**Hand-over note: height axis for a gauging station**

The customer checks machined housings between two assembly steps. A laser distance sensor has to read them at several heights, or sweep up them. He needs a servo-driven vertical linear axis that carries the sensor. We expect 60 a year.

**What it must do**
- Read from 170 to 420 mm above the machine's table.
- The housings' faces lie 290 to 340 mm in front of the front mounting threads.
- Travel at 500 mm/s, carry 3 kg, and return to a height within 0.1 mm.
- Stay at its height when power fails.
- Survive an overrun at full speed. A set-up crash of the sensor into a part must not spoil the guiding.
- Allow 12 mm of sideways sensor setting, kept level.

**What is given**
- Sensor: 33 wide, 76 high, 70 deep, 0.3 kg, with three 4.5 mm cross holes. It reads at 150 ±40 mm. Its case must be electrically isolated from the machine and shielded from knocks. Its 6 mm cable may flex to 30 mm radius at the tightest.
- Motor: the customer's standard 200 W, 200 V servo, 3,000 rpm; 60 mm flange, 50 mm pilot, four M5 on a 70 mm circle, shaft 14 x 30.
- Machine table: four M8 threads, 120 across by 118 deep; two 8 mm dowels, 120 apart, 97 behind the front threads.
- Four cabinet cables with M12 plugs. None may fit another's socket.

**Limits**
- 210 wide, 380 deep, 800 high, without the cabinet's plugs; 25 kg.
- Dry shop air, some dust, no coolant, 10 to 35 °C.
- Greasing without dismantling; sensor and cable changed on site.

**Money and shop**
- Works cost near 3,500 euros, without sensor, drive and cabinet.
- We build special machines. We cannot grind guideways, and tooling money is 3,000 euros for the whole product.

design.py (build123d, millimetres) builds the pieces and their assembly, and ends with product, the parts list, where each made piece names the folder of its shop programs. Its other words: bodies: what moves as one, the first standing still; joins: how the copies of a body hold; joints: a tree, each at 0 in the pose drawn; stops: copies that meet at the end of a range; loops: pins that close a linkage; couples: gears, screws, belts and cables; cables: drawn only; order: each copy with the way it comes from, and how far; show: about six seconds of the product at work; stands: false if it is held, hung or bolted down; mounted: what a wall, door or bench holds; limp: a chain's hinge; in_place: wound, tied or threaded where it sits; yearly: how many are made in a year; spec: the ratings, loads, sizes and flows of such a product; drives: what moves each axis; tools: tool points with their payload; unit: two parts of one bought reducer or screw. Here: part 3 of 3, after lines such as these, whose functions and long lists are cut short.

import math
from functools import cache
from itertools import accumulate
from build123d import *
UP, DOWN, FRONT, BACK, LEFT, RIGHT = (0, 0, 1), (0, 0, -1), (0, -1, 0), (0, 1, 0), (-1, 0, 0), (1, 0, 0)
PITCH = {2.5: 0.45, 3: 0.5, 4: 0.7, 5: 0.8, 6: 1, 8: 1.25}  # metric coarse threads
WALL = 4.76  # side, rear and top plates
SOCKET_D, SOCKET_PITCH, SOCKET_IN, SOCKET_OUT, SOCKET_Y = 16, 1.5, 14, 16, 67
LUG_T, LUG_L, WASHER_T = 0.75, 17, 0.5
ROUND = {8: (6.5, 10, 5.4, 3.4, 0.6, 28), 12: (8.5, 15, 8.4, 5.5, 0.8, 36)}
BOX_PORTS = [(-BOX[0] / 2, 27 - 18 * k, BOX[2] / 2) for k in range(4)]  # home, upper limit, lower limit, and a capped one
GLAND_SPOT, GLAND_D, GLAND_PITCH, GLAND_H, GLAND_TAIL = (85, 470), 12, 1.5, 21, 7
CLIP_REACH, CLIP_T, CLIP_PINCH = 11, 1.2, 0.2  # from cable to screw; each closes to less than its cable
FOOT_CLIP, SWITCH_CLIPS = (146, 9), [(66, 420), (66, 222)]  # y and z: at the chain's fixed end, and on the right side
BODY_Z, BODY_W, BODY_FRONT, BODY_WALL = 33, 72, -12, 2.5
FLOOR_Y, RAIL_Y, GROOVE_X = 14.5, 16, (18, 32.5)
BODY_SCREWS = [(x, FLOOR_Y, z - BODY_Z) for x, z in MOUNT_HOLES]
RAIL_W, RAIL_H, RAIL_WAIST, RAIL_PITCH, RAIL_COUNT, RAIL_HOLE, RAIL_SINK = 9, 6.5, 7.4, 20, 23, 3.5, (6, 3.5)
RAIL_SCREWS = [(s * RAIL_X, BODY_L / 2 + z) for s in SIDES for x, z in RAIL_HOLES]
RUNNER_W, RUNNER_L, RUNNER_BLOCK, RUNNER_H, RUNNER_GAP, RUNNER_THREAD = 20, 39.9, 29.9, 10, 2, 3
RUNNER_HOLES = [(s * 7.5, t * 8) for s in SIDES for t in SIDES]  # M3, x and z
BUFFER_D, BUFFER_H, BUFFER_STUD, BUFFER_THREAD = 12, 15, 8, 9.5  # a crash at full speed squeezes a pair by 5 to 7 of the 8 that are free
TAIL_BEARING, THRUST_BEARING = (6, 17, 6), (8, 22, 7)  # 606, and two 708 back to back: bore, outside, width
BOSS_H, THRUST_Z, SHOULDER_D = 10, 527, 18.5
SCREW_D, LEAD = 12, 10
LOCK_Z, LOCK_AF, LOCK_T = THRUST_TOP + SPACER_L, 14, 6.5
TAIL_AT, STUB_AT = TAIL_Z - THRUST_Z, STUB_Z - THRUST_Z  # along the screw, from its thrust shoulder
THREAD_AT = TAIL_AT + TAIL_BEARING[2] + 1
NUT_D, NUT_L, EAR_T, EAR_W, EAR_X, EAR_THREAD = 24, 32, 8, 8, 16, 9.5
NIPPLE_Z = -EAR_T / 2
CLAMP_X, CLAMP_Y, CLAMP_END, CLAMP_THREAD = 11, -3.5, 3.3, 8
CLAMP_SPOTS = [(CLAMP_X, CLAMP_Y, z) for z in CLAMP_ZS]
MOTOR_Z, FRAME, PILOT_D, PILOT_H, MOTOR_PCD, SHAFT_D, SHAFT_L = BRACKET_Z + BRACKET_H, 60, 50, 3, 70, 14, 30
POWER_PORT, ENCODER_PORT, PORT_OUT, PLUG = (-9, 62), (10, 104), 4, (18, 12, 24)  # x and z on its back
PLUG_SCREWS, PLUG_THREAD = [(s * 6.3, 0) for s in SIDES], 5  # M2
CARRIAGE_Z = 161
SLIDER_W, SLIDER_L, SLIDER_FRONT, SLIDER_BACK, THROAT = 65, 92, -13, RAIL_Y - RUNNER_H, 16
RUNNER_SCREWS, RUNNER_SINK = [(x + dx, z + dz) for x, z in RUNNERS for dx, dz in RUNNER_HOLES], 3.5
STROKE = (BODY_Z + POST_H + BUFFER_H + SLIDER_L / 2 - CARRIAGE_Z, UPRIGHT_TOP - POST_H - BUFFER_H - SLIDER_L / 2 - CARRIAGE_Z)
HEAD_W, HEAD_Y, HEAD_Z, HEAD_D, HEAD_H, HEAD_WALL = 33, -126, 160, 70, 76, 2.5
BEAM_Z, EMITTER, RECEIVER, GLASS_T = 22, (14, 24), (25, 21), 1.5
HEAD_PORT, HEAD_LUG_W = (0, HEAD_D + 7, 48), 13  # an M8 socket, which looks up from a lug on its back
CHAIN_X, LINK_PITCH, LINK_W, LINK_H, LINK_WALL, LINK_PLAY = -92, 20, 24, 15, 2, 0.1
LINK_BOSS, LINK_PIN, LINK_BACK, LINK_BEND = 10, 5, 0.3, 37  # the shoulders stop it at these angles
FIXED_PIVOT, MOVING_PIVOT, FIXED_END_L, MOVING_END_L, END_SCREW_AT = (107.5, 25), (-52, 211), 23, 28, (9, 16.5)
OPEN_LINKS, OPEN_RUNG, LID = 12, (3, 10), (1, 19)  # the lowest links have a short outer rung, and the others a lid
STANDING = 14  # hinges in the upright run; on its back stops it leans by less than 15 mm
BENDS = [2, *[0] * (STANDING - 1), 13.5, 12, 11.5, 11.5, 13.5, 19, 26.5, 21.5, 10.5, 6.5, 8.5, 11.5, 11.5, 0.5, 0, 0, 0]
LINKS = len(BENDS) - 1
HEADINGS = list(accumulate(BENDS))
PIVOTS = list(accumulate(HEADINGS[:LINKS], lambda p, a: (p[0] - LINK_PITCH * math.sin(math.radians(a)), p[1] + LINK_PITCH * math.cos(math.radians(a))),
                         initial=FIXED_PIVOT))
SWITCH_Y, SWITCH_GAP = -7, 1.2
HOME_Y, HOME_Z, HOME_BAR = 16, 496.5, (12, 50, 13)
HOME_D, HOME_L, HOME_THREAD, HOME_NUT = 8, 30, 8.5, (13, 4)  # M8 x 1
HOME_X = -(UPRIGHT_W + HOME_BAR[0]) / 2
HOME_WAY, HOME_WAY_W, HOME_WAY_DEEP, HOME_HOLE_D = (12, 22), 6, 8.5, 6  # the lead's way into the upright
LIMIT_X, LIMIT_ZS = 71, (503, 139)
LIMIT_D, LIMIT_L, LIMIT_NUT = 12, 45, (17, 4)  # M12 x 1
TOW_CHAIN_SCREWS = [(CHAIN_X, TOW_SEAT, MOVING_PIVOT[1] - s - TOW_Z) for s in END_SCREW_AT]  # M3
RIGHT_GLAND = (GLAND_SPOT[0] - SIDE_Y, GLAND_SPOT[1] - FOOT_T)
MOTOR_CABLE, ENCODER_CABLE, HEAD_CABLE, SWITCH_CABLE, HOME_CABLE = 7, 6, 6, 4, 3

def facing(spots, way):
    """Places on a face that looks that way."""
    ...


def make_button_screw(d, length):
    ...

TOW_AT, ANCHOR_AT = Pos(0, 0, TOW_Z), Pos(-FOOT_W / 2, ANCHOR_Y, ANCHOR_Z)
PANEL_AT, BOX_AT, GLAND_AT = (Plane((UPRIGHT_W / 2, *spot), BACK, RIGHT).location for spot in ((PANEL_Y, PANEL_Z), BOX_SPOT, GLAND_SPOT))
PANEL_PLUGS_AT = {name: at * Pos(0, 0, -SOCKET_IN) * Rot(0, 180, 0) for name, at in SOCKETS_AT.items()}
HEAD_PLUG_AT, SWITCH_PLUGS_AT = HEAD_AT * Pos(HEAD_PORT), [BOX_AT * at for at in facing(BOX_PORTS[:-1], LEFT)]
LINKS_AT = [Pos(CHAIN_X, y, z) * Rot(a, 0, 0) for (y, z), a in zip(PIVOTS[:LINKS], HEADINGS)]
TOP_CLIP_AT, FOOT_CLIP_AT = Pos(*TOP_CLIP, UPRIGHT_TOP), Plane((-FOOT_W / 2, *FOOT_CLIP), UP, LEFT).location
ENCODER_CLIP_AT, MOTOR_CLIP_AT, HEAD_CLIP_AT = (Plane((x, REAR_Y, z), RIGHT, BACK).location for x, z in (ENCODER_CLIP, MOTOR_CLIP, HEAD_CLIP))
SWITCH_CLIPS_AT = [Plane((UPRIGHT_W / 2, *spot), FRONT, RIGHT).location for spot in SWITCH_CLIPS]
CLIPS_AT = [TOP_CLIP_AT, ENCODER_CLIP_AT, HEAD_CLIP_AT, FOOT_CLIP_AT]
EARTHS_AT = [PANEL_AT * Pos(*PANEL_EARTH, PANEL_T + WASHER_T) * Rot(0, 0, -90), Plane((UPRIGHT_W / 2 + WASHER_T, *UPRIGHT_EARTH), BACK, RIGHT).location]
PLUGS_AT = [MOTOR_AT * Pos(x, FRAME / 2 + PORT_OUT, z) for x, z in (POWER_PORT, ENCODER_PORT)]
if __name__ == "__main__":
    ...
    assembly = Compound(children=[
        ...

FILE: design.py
        *[at * Pos(CLIP_REACH, 0, 2 * CLIP_T) * make_button_screw(4, 8) for at in (*CLIPS_AT, MOTOR_CLIP_AT, *SWITCH_CLIPS_AT)],  # Clip screw
    ])


# ---------------------------------------------------------------- product


def copies(name, *numbers):
    return [f"{name}-{n}" for n in numbers]


def first(name, count):
    return copies(name, *range(1, count + 1))


def ones(*names):
    return [f"{name}-1" for name in names]


def thread(male, d, pitch, start, end):
    return {"male": male, "d": d, "pitch": pitch, "from": start, "to": end}


def made(name, material, finish, **more):
    return {name: {"folder": name.lower().replace(" ", "_"), "material": material, "finish": finish, **more}}


def bought(unit, material, finish, grams, *threads, **more):
    return {"bought": unit, "material": material, "finish": finish, "grams": grams, **({"threads": list(threads)} if threads else {}), **more}


def standard(size, *names, finish="blackened steel"):
    return {name: {"bought": size, "finish": finish} for name in names}


def panel_nut(unit, finish, grams, d, pitch, high):
    return bought(unit, "brass, nickel plated", finish, grams, thread(False, d, pitch, [0, 0, 0], [0, 0, high]))


def point(place, spot=(0, 0, 0)):
    return list((place * Pos(spot)).position)


def round_thread(place, size):
    return thread(False, size, 1, point(place), point(place, (0, 0, -ROUND[size][0] - 0.5)))


def feed_through(unit):
    return bought(unit, "brass, nickel plated", "nickel", 24, thread(True, SOCKET_D, SOCKET_PITCH, [0, 0, 0], [0, 0, -SOCKET_IN]),
                  round_thread(Pos(0, 0, -SOCKET_IN) * Rot(0, 180, 0), 12))


def round_plug(unit, size, grams):
    return bought(unit, "TPU", BLACK, grams, thread(True, size, 1, [0, 0, 0], [0, 0, -ROUND[size][0]]))


def port_threads(x, z):
    face = FRAME / 2 + PORT_OUT
    return [thread(False, 2, 0.4, [x + dx, face, z + dz], [x + dx, face - PLUG_THREAD, z + dz]) for dx, dz in PLUG_SCREWS]


def put(names, way, travel, **more):
    return {"put": [names] if isinstance(names, str) else names, "from": way, "travel": travel, **more}


STEEL, ALUMINIUM, SECTION = "mild steel S235", "aluminium 6061-T6", "aluminium 6063-T6"
BLUE, BLACK, SATIN, ORANGE = "#3f86ad paint", "#1e1e1e plastic", "#d6d8d0 anodised aluminium", "#96551f anodised aluminium"
MOTOR = "AC servo motor 200 W, 200 V, 0.64 N m, 3000 rpm, 60 mm flange, with 24 V brake and absolute encoder"
HEAD = "laser displacement sensor head 150 mm, 24 V 2 W, class 2"
CHAIN = "energy chain 16 x 11 inside, pitch 20, R32, 30 links with end pieces"
RAIL = "profile rail and carriage miniature 9, long, 460 long, 2.55 kN"  # each rail comes with two carriages
BALL_SCREW = "ball screw and nut 12 x 10, thread 495 long, 3.7 kN"  # ordered with these ends and a two-eared flange
THRUST, TAIL = "angular contact ball bearing 708, 8 x 22 x 7, shielded", "ball bearing 606ZZ, 6 x 17 x 6"
MOTOR_FIXED = {  # material, finish, grams
    "Motor flange": ("aluminium", "bright aluminium", 80),
    "Motor frame": ("aluminium", "#2b2a2a paint", 100),
    "Motor stator": ("electrical steel", "grey steel", 210),
    "Motor winding": ("copper", "copper", 110),
    "Motor front bearing outer ring": ("bearing steel", "bright steel", 22),
    "Motor rear bearing outer ring": ("bearing steel", "bright steel", 16),
    "Brake housing": ("aluminium", "#191919 paint", 200, *port_threads(*POWER_PORT)),
    "Brake magnet": ("mild steel", "zinc steel", 170),
    "Brake coil": ("copper", "copper", 70),
    "Brake armature": ("mild steel", "zinc steel", 38),
    "Encoder board": ("FR4", "green plastic", 10),
    "Encoder cap": ("PBT", "#232323 plastic", 45, *port_threads(*ENCODER_PORT)),
    "Motor bolts": ("steel", "zinc steel", 26),
}
MOTOR_TURNING = {
    "Motor rotor": ("steel C45", "bright steel", 240),
    "Motor magnets": ("neodymium", "nickel", 30),
    "Motor front bearing inner ring": ("bearing steel", "bright steel", 9),
    "Motor rear bearing inner ring": ("bearing steel", "bright steel", 6),
    "Brake disc": ("friction lining", "black plastic", 15),
    "Encoder disc": ("glass", "clear", 5),
}
HEAD_PARTS = {
    "Laser head case": ("aluminium", "#242426 paint", 190, round_thread(Pos(HEAD_PORT), 8)),
    "Receiver window": ("glass", "#3aa8f5 paint", 2),
    "Emitter window": ("glass", "#2c2a33 paint", 2),
    "Laser module": ("brass", "brass", 40),
    "Receiver lens": ("glass", "blackened steel", 30),
    "Head boards": ("FR4", "green plastic", 26),
}
UPRIGHT = ones("Foot", "Front plate", "Left plate", "Right plate", "Rear plate", "Top plate")
WELDS = [(1, 0), (2, 0), (3, 0), (4, 0), (2, 1), (3, 1), (4, 2), (4, 3), (5, 1), (5, 2), (5, 3), (5, 4)]  # MIG, ground flush outside
CHAIN_LINKS = [*first("Chain link", OPEN_LINKS), *first("Covered chain link", LINKS - OPEN_LINKS)]
CHAIN_BODIES = ["frame", *[f"link {n + 1}" for n in range(LINKS)], "chain end"]
RAIL_SCREW_NAMES = first("Rail screw", len(RAIL_SCREWS))
UNDER_RUNNERS = [name for name, (x, z) in zip(RAIL_SCREW_NAMES, RAIL_SCREWS) if abs(BODY_Z + z - CARRIAGE_Z) < SLIDER_L / 2 + RAIL_SINK[0]]


def fixed(*points):
    return [["frame", spot, way] for spot, way in points]


def in_clip(place, cable, sense=1):
    return [(point(place, (0, sense * y, cable / 2 + CLIP_T)), point(Location((0, 0, 0), place.orientation), (0, sense, 0))) for y in (-6, 6)]


def plug_tail(place, size):
    return point(place, (0, 0, ROUND[size][-1]))


def limit_lead(k, s):
    """From the switch, down (s = -1) or up the right side through its clip, to the box."""
    z, (x, y, port_z) = LIMIT_ZS[k], plug_tail(SWITCH_PLUGS_AT[k + 1], 8)
    return fixed(([LIMIT_X, SWITCH_Y + LIMIT_L - 2, z], BACK), ([63, 62, z + s * 12], [-0.4, 0.45, 0.8 * s]),
                 *in_clip(SWITCH_CLIPS_AT[k], SWITCH_CABLE, -s), ([x, y - 28, port_z - s * 28], [0, 0, s]), ([x, y, port_z], BACK))


def chain_pose(*opening):
    return {f"chain {n}": bend - BENDS[n] for n, bend in enumerate([*BENDS[:STANDING], *opening])}


CHAIN_LOW, CHAIN_ROLLED, CHAIN_HIGH = chain_pose(*BENDS[STANDING:STANDING + 5]), chain_pose(0, 0, 4, 8, 12), chain_pose(0, 0, 0, 0, 0)

product = {
    "name": "Vertical servo axis with laser displacement head",
    "yearly": 60,
    "pieces": {
        **made("Foot", STEEL, BLUE),
        **made("Front plate", STEEL, "#3d352c blackened steel"),
        **made("Left plate", STEEL, BLUE),
        **made("Right plate", STEEL, BLUE, threads=[thread(False, GLAND_D, GLAND_PITCH, [*RIGHT_GLAND, 0], [*RIGHT_GLAND, WALL])]),
        **made("Rear plate", STEEL, BLUE),
        **made("Top plate", STEEL, BLUE),
        **made("Connector panel", STEEL, BLUE),
        **made("Slide body", SECTION, SATIN),
        **made("Cover", SECTION, SATIN),
        **made("End block", ALUMINIUM, SATIN),
        **made("Bearing housing", ALUMINIUM, SATIN),
        **made("Bearing retainer", STEEL, "blackened steel"),
        **made("Bearing spacer", "steel C45", "blackened steel"),
        **made("Motor bracket", ALUMINIUM, "#222222 anodised aluminium"),
        **made("Slider", ALUMINIUM, SATIN),
        **made("Table", ALUMINIUM, SATIN),
        **made("Adapter plate", ALUMINIUM, ORANGE),
        **made("Head arm", ALUMINIUM, "#8e3a1c anodised aluminium"),
        **made("Insulating plate", "phenolic laminate", "#c08a1e plastic"),
        **made("Guard", SECTION, "#92662a anodised aluminium"),
        **made("Moving chain bracket", ALUMINIUM, ORANGE),
        **made("Fixed chain bracket", STEEL, "blackened steel"),
        **made("Home switch block", STEEL, "blackened steel", threads=[thread(False, HOME_D, 1, [0, 0, 0], [0, HOME_THREAD, 0])]),
        **made("Limit switch bracket", STEEL, "blackened steel"),
        **made("Home flag", "steel DC01", "blackened steel"),
        **made("Limit flag", "steel DC01", "blackened steel"),
        **made("Tilt support", ALUMINIUM, ORANGE),
        **{name: bought(MOTOR, *data) for name, data in {**MOTOR_FIXED, **MOTOR_TURNING}.items()},
        "Motor plug": bought("angled cable plug, keyed, 6 poles, 250 V, 5 A", "PBT", BLACK, 6),
        "Encoder plug": bought("angled cable plug, keyed, 6 poles, shielded, 30 V, 1 A", "PBT", BLACK, 6),
        **{name: bought(HEAD, *data) for name, data in HEAD_PARTS.items()},
        **{name: bought(CHAIN, "PA6-GF30", BLACK, 3) for name in ("Fixed chain end", "Chain link", "Covered chain link", "Moving chain end")},
        "Rail": bought(RAIL, "bearing steel", "ground steel", 175),
        "Rail carriage": bought(RAIL, "bearing steel", "ground steel", 26,
                                *[thread(False, 3, PITCH[3], [x, -RUNNER_H, z], [x, RUNNER_THREAD - RUNNER_H, z]) for x, z in RUNNER_HOLES]),
        "Ball screw": bought(BALL_SCREW, "bearing steel", "bright steel", 420, thread(True, SCREW_D, LEAD, [0, 0, THREAD_AT], [0, 0, 0]),
                             thread(True, THRUST_BEARING[0], 1, [0, 0, LOCK_Z - THRUST_Z - 2], [0, 0, STUB_AT])),
        "Ball nut": bought(BALL_SCREW, "bearing steel", "grey steel", 110, thread(False, SCREW_D, LEAD, [0, 0, -EAR_T], [0, 0, NUT_L]),
                           thread(False, 4, PITCH[4], [0, -NUT_D / 2, NIPPLE_Z], [0, 4.5 - NUT_D / 2, NIPPLE_Z])),
        "Grease nipple": bought("miniature grease nipple M4", "brass", "brass", 1, thread(True, 4, PITCH[4], [0, 0, 0], [0, 0, -4])),
        "Thrust bearing outer ring": bought(THRUST, "bearing steel", "bright steel", 8),
        "Thrust bearing inner ring": bought(THRUST, "bearing steel", "bright steel", 4),
        "Tail bearing outer ring": bought(TAIL, "bearing steel", "bright steel", 4),
        "Tail bearing inner ring": bought(TAIL, "bearing steel", "bright steel", 2),
        "Circlip": bought("shaft circlip DIN 471 6 x 0.7, groove 5.7 x 0.8", "spring steel", "blackened spring steel", 0.14, flexible=True),
        "Lock nut": bought("bearing lock nut M8 x 1 with set screw hole", "steel C45", "blackened steel", 4,
                           thread(False, THRUST_BEARING[0], 1, [0, 0, 0], [0, 0, LOCK_T]),
                           thread(False, 3, PITCH[3], [0, -LOCK_AF / 2, LOCK_T / 2], [0, -THRUST_BEARING[0] / 2, LOCK_T / 2])),
        "Coupling": bought("clamping double disc coupling 29 x 31.3, bores 6 and 14, 4 N m", "aluminium", "aluminium", 40,
                           *[thread(False, 2.5, PITCH[2.5], [x, 0.5, z], [x, CLAMP_THREAD, z]) for x, y, z in CLAMP_SPOTS]),
        "Buffer": bought("urethane buffer 12 x 15 with M4 stud, 90 Shore A", "polyurethane rubber", "black rubber", 3,
                         thread(True, 4, PITCH[4], [0, 0, 0], [0, 0, -BUFFER_STUD])),
        "Seat dowel": {"bought": "ISO2338 5x16"},
        "Dowel": {"bought": "ISO2338 4x12"},
        "Wing dowel": {"bought": "ISO2338 3x10"},
        **standard("ISO4762 M2x16", "Plug screw"),
        **standard("ISO4762 M2.5x10", "Clamp screw"),
        **standard("ISO4762 M3x8", "Rail screw"),
        **standard("ISO4762 M3x10", "Retainer screw"),
        **standard("ISO4762 M3x18", "Carriage screw"),
        **standard("ISO4762 M3x35", "Moving bracket screw"),
        **standard("ISO4762 M4x12", "Bracket screw", "Block screw", "Box screw"),
        **standard("ISO4762 M4x16", "End screw", "Ball nut screw", "Adapter screw"),
        **standard("ISO4762 M4x40", "Head screw"),
        **standard("ISO4762 M5x16", "Motor screw"),
        **standard("ISO4762 M5x20", "Arm screw"),
        **standard("ISO4026 M3x3", "Set screw"),
        **standard("ISO7380 M3x6", "Flag screw"),
        **standard("ISO7380 M3x8", "Cover screw", finish="grey steel"),
        **standard("ISO7380 M4x8", "Panel screw", "Switch bracket screw", "Earth screw", "Clip screw", finish="zinc steel"),
        **standard("ISO7380 M4x12", "Post screw", "Earth stud", finish="zinc steel"),
        **standard("ISO4032 M4", "Earth nut", finish="zinc steel"),
        **standard("ISO7380 M5x12", "Body screw", "Fixed bracket screw", "Tilt support screw"),
        **standard("ISO10642 M3x8", "Chain screw"),
        **standard("ISO10642 M4x12", "Guard screw"),
        **standard("ISO10642 M4x16", "Insulator screw"),
        **standard("ISO10642 M5x16", "Table screw"),
        "Home switch": bought("inductive proximity switch M8 x 1, 2 mm, PNP normally open, 24 V 10 mA", "stainless steel", "#33312e paint", 12,
                              thread(True, HOME_D, 1, [0, 0, -3], [0, 0, -HOME_L])),
        "Home switch nut": panel_nut("hex lock nut M8x1, 13 across flats, 4 high", "blackened steel", 3, HOME_D, 1, HOME_NUT[1]),
        "Limit switch": bought("inductive proximity switch M12 x 1, 4 mm, PNP normally closed, 24 V 10 mA", "brass, nickel plated", "#4a4a46 paint", 25,
                               thread(True, LIMIT_D, 1, [0, 0, -3], [0, 0, -LIMIT_L])),
        "Limit switch nut": panel_nut("hex lock nut M12x1, 17 across flats, 4 high", "nickel", 4.5, LIMIT_D, 1, LIMIT_NUT[1]),
        "Motor socket": feed_through("power inlet feed-through M12 M-coded, 5 pins and earth, 630 V, 8 A"),
        "Encoder socket": feed_through("panel feed-through connector M12 A-coded, 17 pins, 30 V, 1.5 A"),
        "Head socket": feed_through("panel feed-through connector M12 A-coded, 12 pins, 30 V, 1.5 A"),
        "Socket nut": panel_nut("hex lock nut M16x1.5, 19 across flats, 2.8 high", "nickel", 2.8, SOCKET_D, SOCKET_PITCH, 2.8),
        "Motor panel plug": round_plug("moulded cable plug M12 M-coded, 5 pins and earth, 630 V, 8 A", 12, 16),
        "Encoder panel plug": round_plug("moulded cable plug M12 A-coded, 17 pins, shielded, 30 V, 1.5 A", 12, 15),
        "Head panel plug": round_plug("moulded cable plug M12 A-coded, 12 pins, shielded, 30 V, 1.5 A", 12, 15),
        "Head plug": round_plug("moulded cable plug M8, 8 pins, shielded, 30 V, 1.5 A", 8, 5),
        "Switch plug": round_plug("cable plug M8 A-coded, 3 pins, wired by hand, 60 V, 3 A", 8, 5),
        "Switch box": bought("passive sensor distribution box, 4 ports M8, connector M12 8 pins, 24 V, 2 A", "PBT", BLACK, 70,
                             *[round_thread(at, 8) for at in facing(BOX_PORTS[:-1], LEFT)]),
        "Cable gland": bought("black polyamide gland M12 x 1.5 for cables of 3 to 6.5 mm", "pa6", BLACK, 4,
                              thread(True, GLAND_D, GLAND_PITCH, [0, 0, 0], [0, 0, -GLAND_TAIL])),
        "Cable bush": bought("flanged rubber cable bush for a 6 mm hole, bore 3.6", "rubber", "black rubber", 0.1),
        "Toothed washer": bought("toothed lock washer DIN 6798 A 4.3", "spring steel", "zinc steel", 0.13),
        "Cable clip": bought("black nylon P-clip that grips a 6 mm cable, for an M4 screw", "pa6", BLACK, 0.7),
        "Motor cable clip": bought("black nylon P-clip that grips a 7 mm cable, for an M4 screw", "pa6", BLACK, 0.8),
        "Switch cable clip": bought("black nylon P-clip that grips a 4 mm cable, for an M4 screw", "pa6", BLACK, 0.6),
        "Earth lug": bought("uninsulated crimp ring lug M4 for 2.5 mm2", "copper, tinned", "tin", 0.6),
    },

    "bodies": {
        "frame": ["Foot-1"],
        "screw": [*ones("Ball screw", "Tail bearing inner ring", "Circlip", "Bearing spacer", "Lock nut", "Set screw", "Coupling", *MOTOR_TURNING),
                  *first("Thrust bearing inner ring", 2), *first("Clamp screw", 2)],
        "carriage": [*ones("Slider", "Ball nut", "Grease nipple", "Table", "Home flag", "Limit flag", "Adapter plate", "Head arm", "Insulating plate",
                           "Guard", "Moving chain bracket", "Head plug", *HEAD_PARTS),
                     *first("Rail carriage", 4), *first("Carriage screw", len(RUNNER_SCREWS)),
                     *first("Ball nut screw", 2), *first("Dowel", 4), *first("Table screw", 4), *first("Flag screw", 2), *first("Wing dowel", 2),
                     *first("Adapter screw", 4), *first("Arm screw", 2), *first("Insulator screw", 2),
                     *first("Head screw", 3), *first("Guard screw", 4), *first("Moving bracket screw", 2), *copies("Chain screw", 3, 4)],
        **{body: [name] for body, name in zip(CHAIN_BODIES[1:], CHAIN_LINKS)},
        "chain end": ["Moving chain end-1"],
    },
    "joins": [
        *[[UPRIGHT[a], UPRIGHT[b], "weld"] for a, b in WELDS],
        *[[name, "Front plate-1", "press"] for name in first("Seat dowel", 2)],
        *[[name, "Slider-1", "press"] for name in copies("Dowel", 1, 2)], *[[name, "Adapter plate-1", "press"] for name in copies("Dowel", 3, 4)],
        *[[name, "Table-1", "press"] for name in first("Wing dowel", 2)],
        ["Tail bearing inner ring-1", "Ball screw-1", "press"], ["Circlip-1", "Ball screw-1", "snap"],
        ["Cable bush-1", "Left plate-1", "press"], ["Coupling-1", "Ball screw-1", "clamp"], ["Coupling-1", "Motor rotor-1", "clamp"],
    ],
    "joints": [
        {"name": "Z", "type": "slide", "on": "frame", "moves": "carriage", "at": [0, RAIL_Y - RAIL_H / 2, CARRIAGE_Z], "axis": UP, "range": STROKE},
        {"name": "screw", "type": "hinge", "on": "frame", "moves": "screw", "at": [0, 0, THRUST_Z], "axis": UP},
        *[{"name": f"chain {n}", "type": "hinge", "on": CHAIN_BODIES[n], "moves": CHAIN_BODIES[n + 1], "at": [CHAIN_X, *PIVOTS[n]], "axis": RIGHT,
           "range": [-LINK_BACK - BENDS[n], LINK_BEND - BENDS[n]], "limp": True} for n in range(LINKS + 1)],
    ],
    "loops": [{"between": ["chain end", "carriage"], "at": point(TOW_AT, spot), "axis": BACK} for spot in TOW_CHAIN_SCREWS],
    "couples": [{"follows": "screw", "drive": "Z", "ratio": -360 / LEAD, "between": ["Ball screw-1", "Ball nut-1"], "unit": True}],
    "stops": [{"joint": "Z", "at": STROKE[0], "between": ["Slider-1", "Buffer-1"]}, {"joint": "Z", "at": STROKE[1], "between": ["Slider-1", "Buffer-3"]}],
    # 0.64 and 1.91 N m on a 10 mm lead at 90 per cent; 3000 rpm
    "drives": [{"joint": "Z", "by": ["Motor stator-1", "Motor rotor-1"], "rated": 360, "peak": 1080, "speed": 500, "brake": True}],
    "tools": [{"on": "Laser head case-1", "at": [0, HEAD_Y, HEAD_Z + BEAM_Z], "payload_kg": 3}],
    # Supply, all from the cabinet, which has a 6 A breaker before the drive and a 1 A fuse in each 24 V rail. Its stop button cuts
    # the drive's torque on two channels, drops the brake and shuts the laser off:
    #   200 V three-phase from the servo drive, 1.2 A rated, 3.6 A peak: Motor socket, motor cable, winding
    #   earth, one conductor to a terminal: that socket's earth pin to the motor's frame by a core of its cable; the cabinet's own
    #     2.5 mm2 wire to the panel's Earth stud; a 2.5 mm2 strap from the panel to the upright
    #   24 V 0.3 A from the drive's brake output: Motor socket, two more cores of the motor cable, Brake coil
    #   5 V 0.15 A and serial data from the drive's encoder input: Encoder socket, encoder cable, Encoder board
    #   24 V 0.1 A and data from the head's controller: Head socket, head cable through the chain, Head plug, Head boards
    #   24 V 30 mA from the cabinet's supply, and the drive's home and two limit inputs: Switch box, one three-core lead to each switch
    # The four M12 inlets differ in coding or pins, so none takes another's cable.
    # Motor, encoder and head cables are bought with both plugs on. The head's is a screened drag-chain cable rated for a bend of
    # 5 diameters (R30, in the chain's R32); the chain's moving end grips it, and the clip on the foot holds it at the fixed end.
    "cables": [
        {"d": MOTOR_CABLE, "finish": "black rubber", "through": fixed(
            (point(PLUGS_AT[0], (0, PLUG[1] / 2, -10)), DOWN), ([-9, 41, 610], [0, 0.1, -1]), ([-5, 80, 566], [0, 1, -0.35]),
            ([-3, 125, 556], [0, 1, -0.2]), ([-9, 176, 538], [-0.2, 0.8, -0.6]),
            ([-18, 189, 500], [-0.2, 0, -1]), *in_clip(MOTOR_CLIP_AT, MOTOR_CABLE), ([-37, 186, 380], [-0.15, 0, -1]), ([-36, 192, 325], [0.15, 0.1, -1]),
            ([-28, 194, 250], DOWN), (plug_tail(PANEL_PLUGS_AT["motor"], 12), RIGHT))},
        {"d": ENCODER_CABLE, "finish": "black rubber", "through": fixed(
            (point(PLUGS_AT[1], (0, PLUG[1] / 2, -10)), DOWN), ([10, 40, 580], DOWN), *in_clip(TOP_CLIP_AT, ENCODER_CABLE),
            ([26, 165, 540], BACK), ([24, 188, 515], DOWN), *in_clip(ENCODER_CLIP_AT, ENCODER_CABLE), ([-12, 177, 290], [-0.25, 0, -1]),
            ([-27, 185, 212], [0, 0.2, -1]), (plug_tail(PANEL_PLUGS_AT["encoder"], 12), RIGHT))},
        {"d": HEAD_CABLE, "finish": "#3c3c3a rubber", "through": [
            *[["carriage", spot, way] for spot, way in (
                (plug_tail(HEAD_PLUG_AT, 8), UP), ([-21, -46, 255.5], LEFT), ([-44, -44, 238], [-0.3, 0, -1]),
                ([-54, MOVING_PIVOT[0], 187], DOWN), ([-73, MOVING_PIVOT[0], 168], LEFT), ([CHAIN_X, MOVING_PIVOT[0], 187], UP))],
            *[[CHAIN_BODIES[n + 1], point(LINKS_AT[n], (0, 0, LINK_PITCH / 2)), point(Rot(HEADINGS[n], 0, 0), DOWN)] for n in reversed(range(LINKS))],
            *fixed(([CHAIN_X, FIXED_PIVOT[0], 28], DOWN), ([-84, 125, FOOT_CLIP[1]], [0.45, 1, 0]), *in_clip(FOOT_CLIP_AT, HEAD_CABLE),
                   ([-79.2, 167, FOOT_CLIP[1]], BACK), ([-58, 187, 10], RIGHT), *in_clip(HEAD_CLIP_AT, HEAD_CABLE, -1), ([-25, 186, 97], [0, 0.4, 1]),
                   (plug_tail(PANEL_PLUGS_AT["head"], 12), RIGHT))]},
        # this lead is drawn across the upright with a wire, and then gets its plug
        {"d": HOME_CABLE, "finish": "black rubber", "through": fixed(
            ([HOME_X, SWITCH_Y + HOME_L - 2, HOME_Z], BACK), ([HOME_X, HOME_Y + HOME_WAY[0], HOME_Z], BACK),
            ([HOME_X + 10, HOME_Y + HOME_WAY[1], HOME_Z], RIGHT), (point(GLAND_AT, (0, 0, -GLAND_TAIL - 2)), RIGHT), (point(GLAND_AT, (0, 0, GLAND_H)), RIGHT),
            (point(GLAND_AT, (0, -12, GLAND_H + 11)), DOWN), ([53, 83, 363], DOWN), (plug_tail(SWITCH_PLUGS_AT[0], 8), BACK))},
        {"d": SWITCH_CABLE, "finish": "black rubber", "through": limit_lead(0, -1)},
        {"d": SWITCH_CABLE, "finish": "black rubber", "through": limit_lead(1, 1)},
        {"d": 3.4, "finish": "#6aa52d rubber", "through": fixed((point(EARTHS_AT[0], (LUG_L, 0, 2.15)), DOWN), (point(EARTHS_AT[1], (LUG_L, 0, 2.15)), FRONT))},
    ],
    # Every screw but those of the earths, the plugs, the plastic pieces and the tilt support is set with medium threadlocker
    "order": [
        {"put": ["Foot-1"]}, put("Front plate-1", FRONT, 20), put("Left plate-1", LEFT, 40), put("Right plate-1", RIGHT, 40),
        put("Rear plate-1", BACK, 20), put("Top plate-1", UP, 20),
        put(first("Seat dowel", 2), FRONT, 20),
        # the slide is built whole on the bench
        {"group": "slide", "steps": [
            {"put": ["Slide body-1"]},
            *[put([f"Rail-{n}", *copies("Rail carriage", 2 * n - 1, 2 * n)], FRONT, 35) for n in (1, 2)],
            put([name for name in RAIL_SCREW_NAMES if name not in UNDER_RUNNERS], FRONT, 40),
            put(UNDER_RUNNERS, FRONT, 40, aside={name: [0, 0, 150] for name in first("Rail carriage", 4)}),
            {"group": "slider", "steps": [
                {"put": ["Slider-1"]}, put(first("Dowel", 2), FRONT, 15), put(ones("Ball screw", "Ball nut"), DOWN, 480), put("Grease nipple-1", FRONT, 15),
                put(ones("Tail bearing inner ring", "Tail bearing outer ring"), DOWN, 15), put("Circlip-1", DOWN, 10)]},
            put("@slider", FRONT, 35), put(first("Carriage screw", len(RUNNER_SCREWS)), FRONT, 25),
            # end block and housing are each pushed against the left groove's outer shoulder while their screws are tightened
            {"group": "end block", "steps": [{"put": ["End block-1"]}, put(first("Buffer", 2), UP, 15)]},
            put("@end block", DOWN, 50), put(first("End screw", 2), DOWN, 25), put(first("Post screw", 2), BACK, 15),
            {"group": "housing", "steps": [
                {"put": ["Bearing housing-1"]}, *[put([f"Thrust bearing inner ring-{n}", f"Thrust bearing outer ring-{n}"], DOWN, 35) for n in (2, 1)],
                put("Bearing retainer-1", DOWN, 15), put(first("Retainer screw", 4), DOWN, 20), put(copies("Buffer", 3, 4), DOWN, 15)]},
            put("@housing", UP, 70), put(copies("End screw", 3, 4), UP, 25), put(copies("Post screw", 3, 4), BACK, 15),
            put("Bearing spacer-1", UP, 30), put("Lock nut-1", UP, 20), put("Set screw-1", FRONT, 20),
            # last, with the screw in both its bearings
            put(first("Ball nut screw", 2), DOWN, 100)]},
        put("Tilt support-1", FRONT, 20), put(first("Tilt support screw", 2), FRONT, 90),
        put("@slide", FRONT, 50), put(first("Body screw", len(BODY_SCREWS)), FRONT, 50),
        put("Motor bracket-1", UP, 25), put(first("Bracket screw", 4), UP, 70),
        # the coupling is clamped to the motor's shaft on the bench; its lower screw is tightened through the slot once the motor is on
        {"group": "motor", "steps": [{"put": ones(*MOTOR_FIXED, *MOTOR_TURNING)}, put("Coupling-1", DOWN, 25), put(first("Clamp screw", 2), FRONT, 20)]},
        put("@motor", UP, 50), put(first("Motor screw", 4), UP, 130),
        put("Table-1", FRONT, 20), put(first("Table screw", 4), FRONT, 20), put(first("Wing dowel", 2), FRONT, 15),
        put("Home flag-1", LEFT, 20), put("Moving chain bracket-1", LEFT, 20), put(first("Moving bracket screw", 2), LEFT, 65),
        put("Limit flag-1", RIGHT, 20), put(first("Flag screw", 2), RIGHT, 50),
        put("Cover-1", FRONT, 20), put(first("Cover screw", 4), FRONT, 20),
        {"group": "adapter", "steps": [{"put": ["Adapter plate-1"]}, put(copies("Dowel", 3, 4), FRONT, 15)]}, put("@adapter", FRONT, 40),
        put(first("Adapter screw", 4), FRONT, 25),
        put("Head arm-1", FRONT, 20), put(first("Arm screw", 2), FRONT, 110), put("Insulating plate-1", RIGHT, 50), put(first("Insulator screw", 2), LEFT, 20),
        put(ones(*HEAD_PARTS), RIGHT, 70), put(first("Head screw", 3), RIGHT, 60),
        put("Guard-1", FRONT, 80), put(first("Guard screw", 4), LEFT, 20),
        put("Fixed chain bracket-1", LEFT, 20), put(first("Fixed bracket screw", 2), LEFT, 40),
        # each link is sprung open over the last one's pins
        *[{"put": [name], "in_place": "opened"} for name in ("Fixed chain end-1", *CHAIN_LINKS, "Moving chain end-1")],
        put(first("Chain screw", 2), BACK, 30), put(copies("Chain screw", 3, 4), FRONT, 30),
        {"group": "home", "steps": [{"put": ["Home switch block-1"]}, put("Home switch-1", FRONT, 20), put("Home switch nut-1", FRONT, 30)]},
        put("Cable bush-1", LEFT, 10), put("@home", LEFT, 20), put(first("Block screw", 2), LEFT, 20),
        put("Cable gland-1", RIGHT, 15), put(first("Limit switch bracket", 2), RIGHT, 20), put(first("Switch bracket screw", 4), RIGHT, 45),
        put(first("Limit switch", 2), BACK, 30), put(first("Limit switch nut", 2), BACK, 40), put(copies("Limit switch nut", 3, 4), FRONT, 15),
        put("Switch box-1", RIGHT, 15), put(first("Box screw", 2), RIGHT, 25), put(first("Switch plug", 3), FRONT, 15),
        {"group": "panel", "steps": [
            {"put": ["Connector panel-1"]}, put(ones("Motor socket", "Encoder socket", "Head socket"), RIGHT, 20), put(first("Socket nut", 3), LEFT, 20),
            put("Earth stud-1", LEFT, 15), put("Toothed washer-3", RIGHT, 15), put("Earth nut-1", RIGHT, 15)]},
        put("@panel", RIGHT, 30), put(first("Panel screw", 4), RIGHT, 15),
        put(first("Toothed washer", 2), RIGHT, 10), put(first("Earth lug", 2), RIGHT, 10), put(first("Earth screw", 2), RIGHT, 15),
        put(ones("Motor plug", "Encoder plug"), BACK, 15), put(first("Plug screw", 4), BACK, 20), put("Head plug-1", UP, 55),
        put(ones("Motor panel plug", "Encoder panel plug", "Head panel plug"), LEFT, 15),
        put("Cable clip-1", UP, 15), put("Clip screw-1", UP, 15),
        put([*copies("Cable clip", 2, 3), "Motor cable clip-1"], BACK, 15), put(copies("Clip screw", 2, 3, 5), BACK, 15),
        put("Cable clip-4", LEFT, 15), put("Clip screw-4", LEFT, 15), put(first("Switch cable clip", 2), RIGHT, 15), put(copies("Clip screw", 6, 7), RIGHT, 15),
    ],
    "show": [{"light": True, "seconds": 0.5},
             {"move": {"Z": 80, **CHAIN_ROLLED}, "seconds": 1, "steady": True}, {"move": {"Z": 264, **CHAIN_HIGH}, "seconds": 2.3, "steady": True},
             {"light": False, "seconds": 0.4},
             {"move": {"Z": 80, **CHAIN_ROLLED}, "seconds": 1.15, "steady": True}, {"move": {"Z": 0, **CHAIN_LOW}, "seconds": 0.5, "steady": True}],
    # Four M8 screws and two dowels hold it on the machine, inside whose guard it runs; loose, it tips forward at 9 degrees without its tilt support
    "stands": False, "mounted": ["Foot-1"],
    "spec": {"size": [185, None, 717], "grams": 23000, "volts": 200, "watts": 200, "mates": [["Motor bracket-1", "PCD 70"]],
             "loads": [{"on": "Laser head case-1", "newtons": 30, "way": DOWN, "at": [0, HEAD_Y, HEAD_Z + BEAM_Z]}]},
}
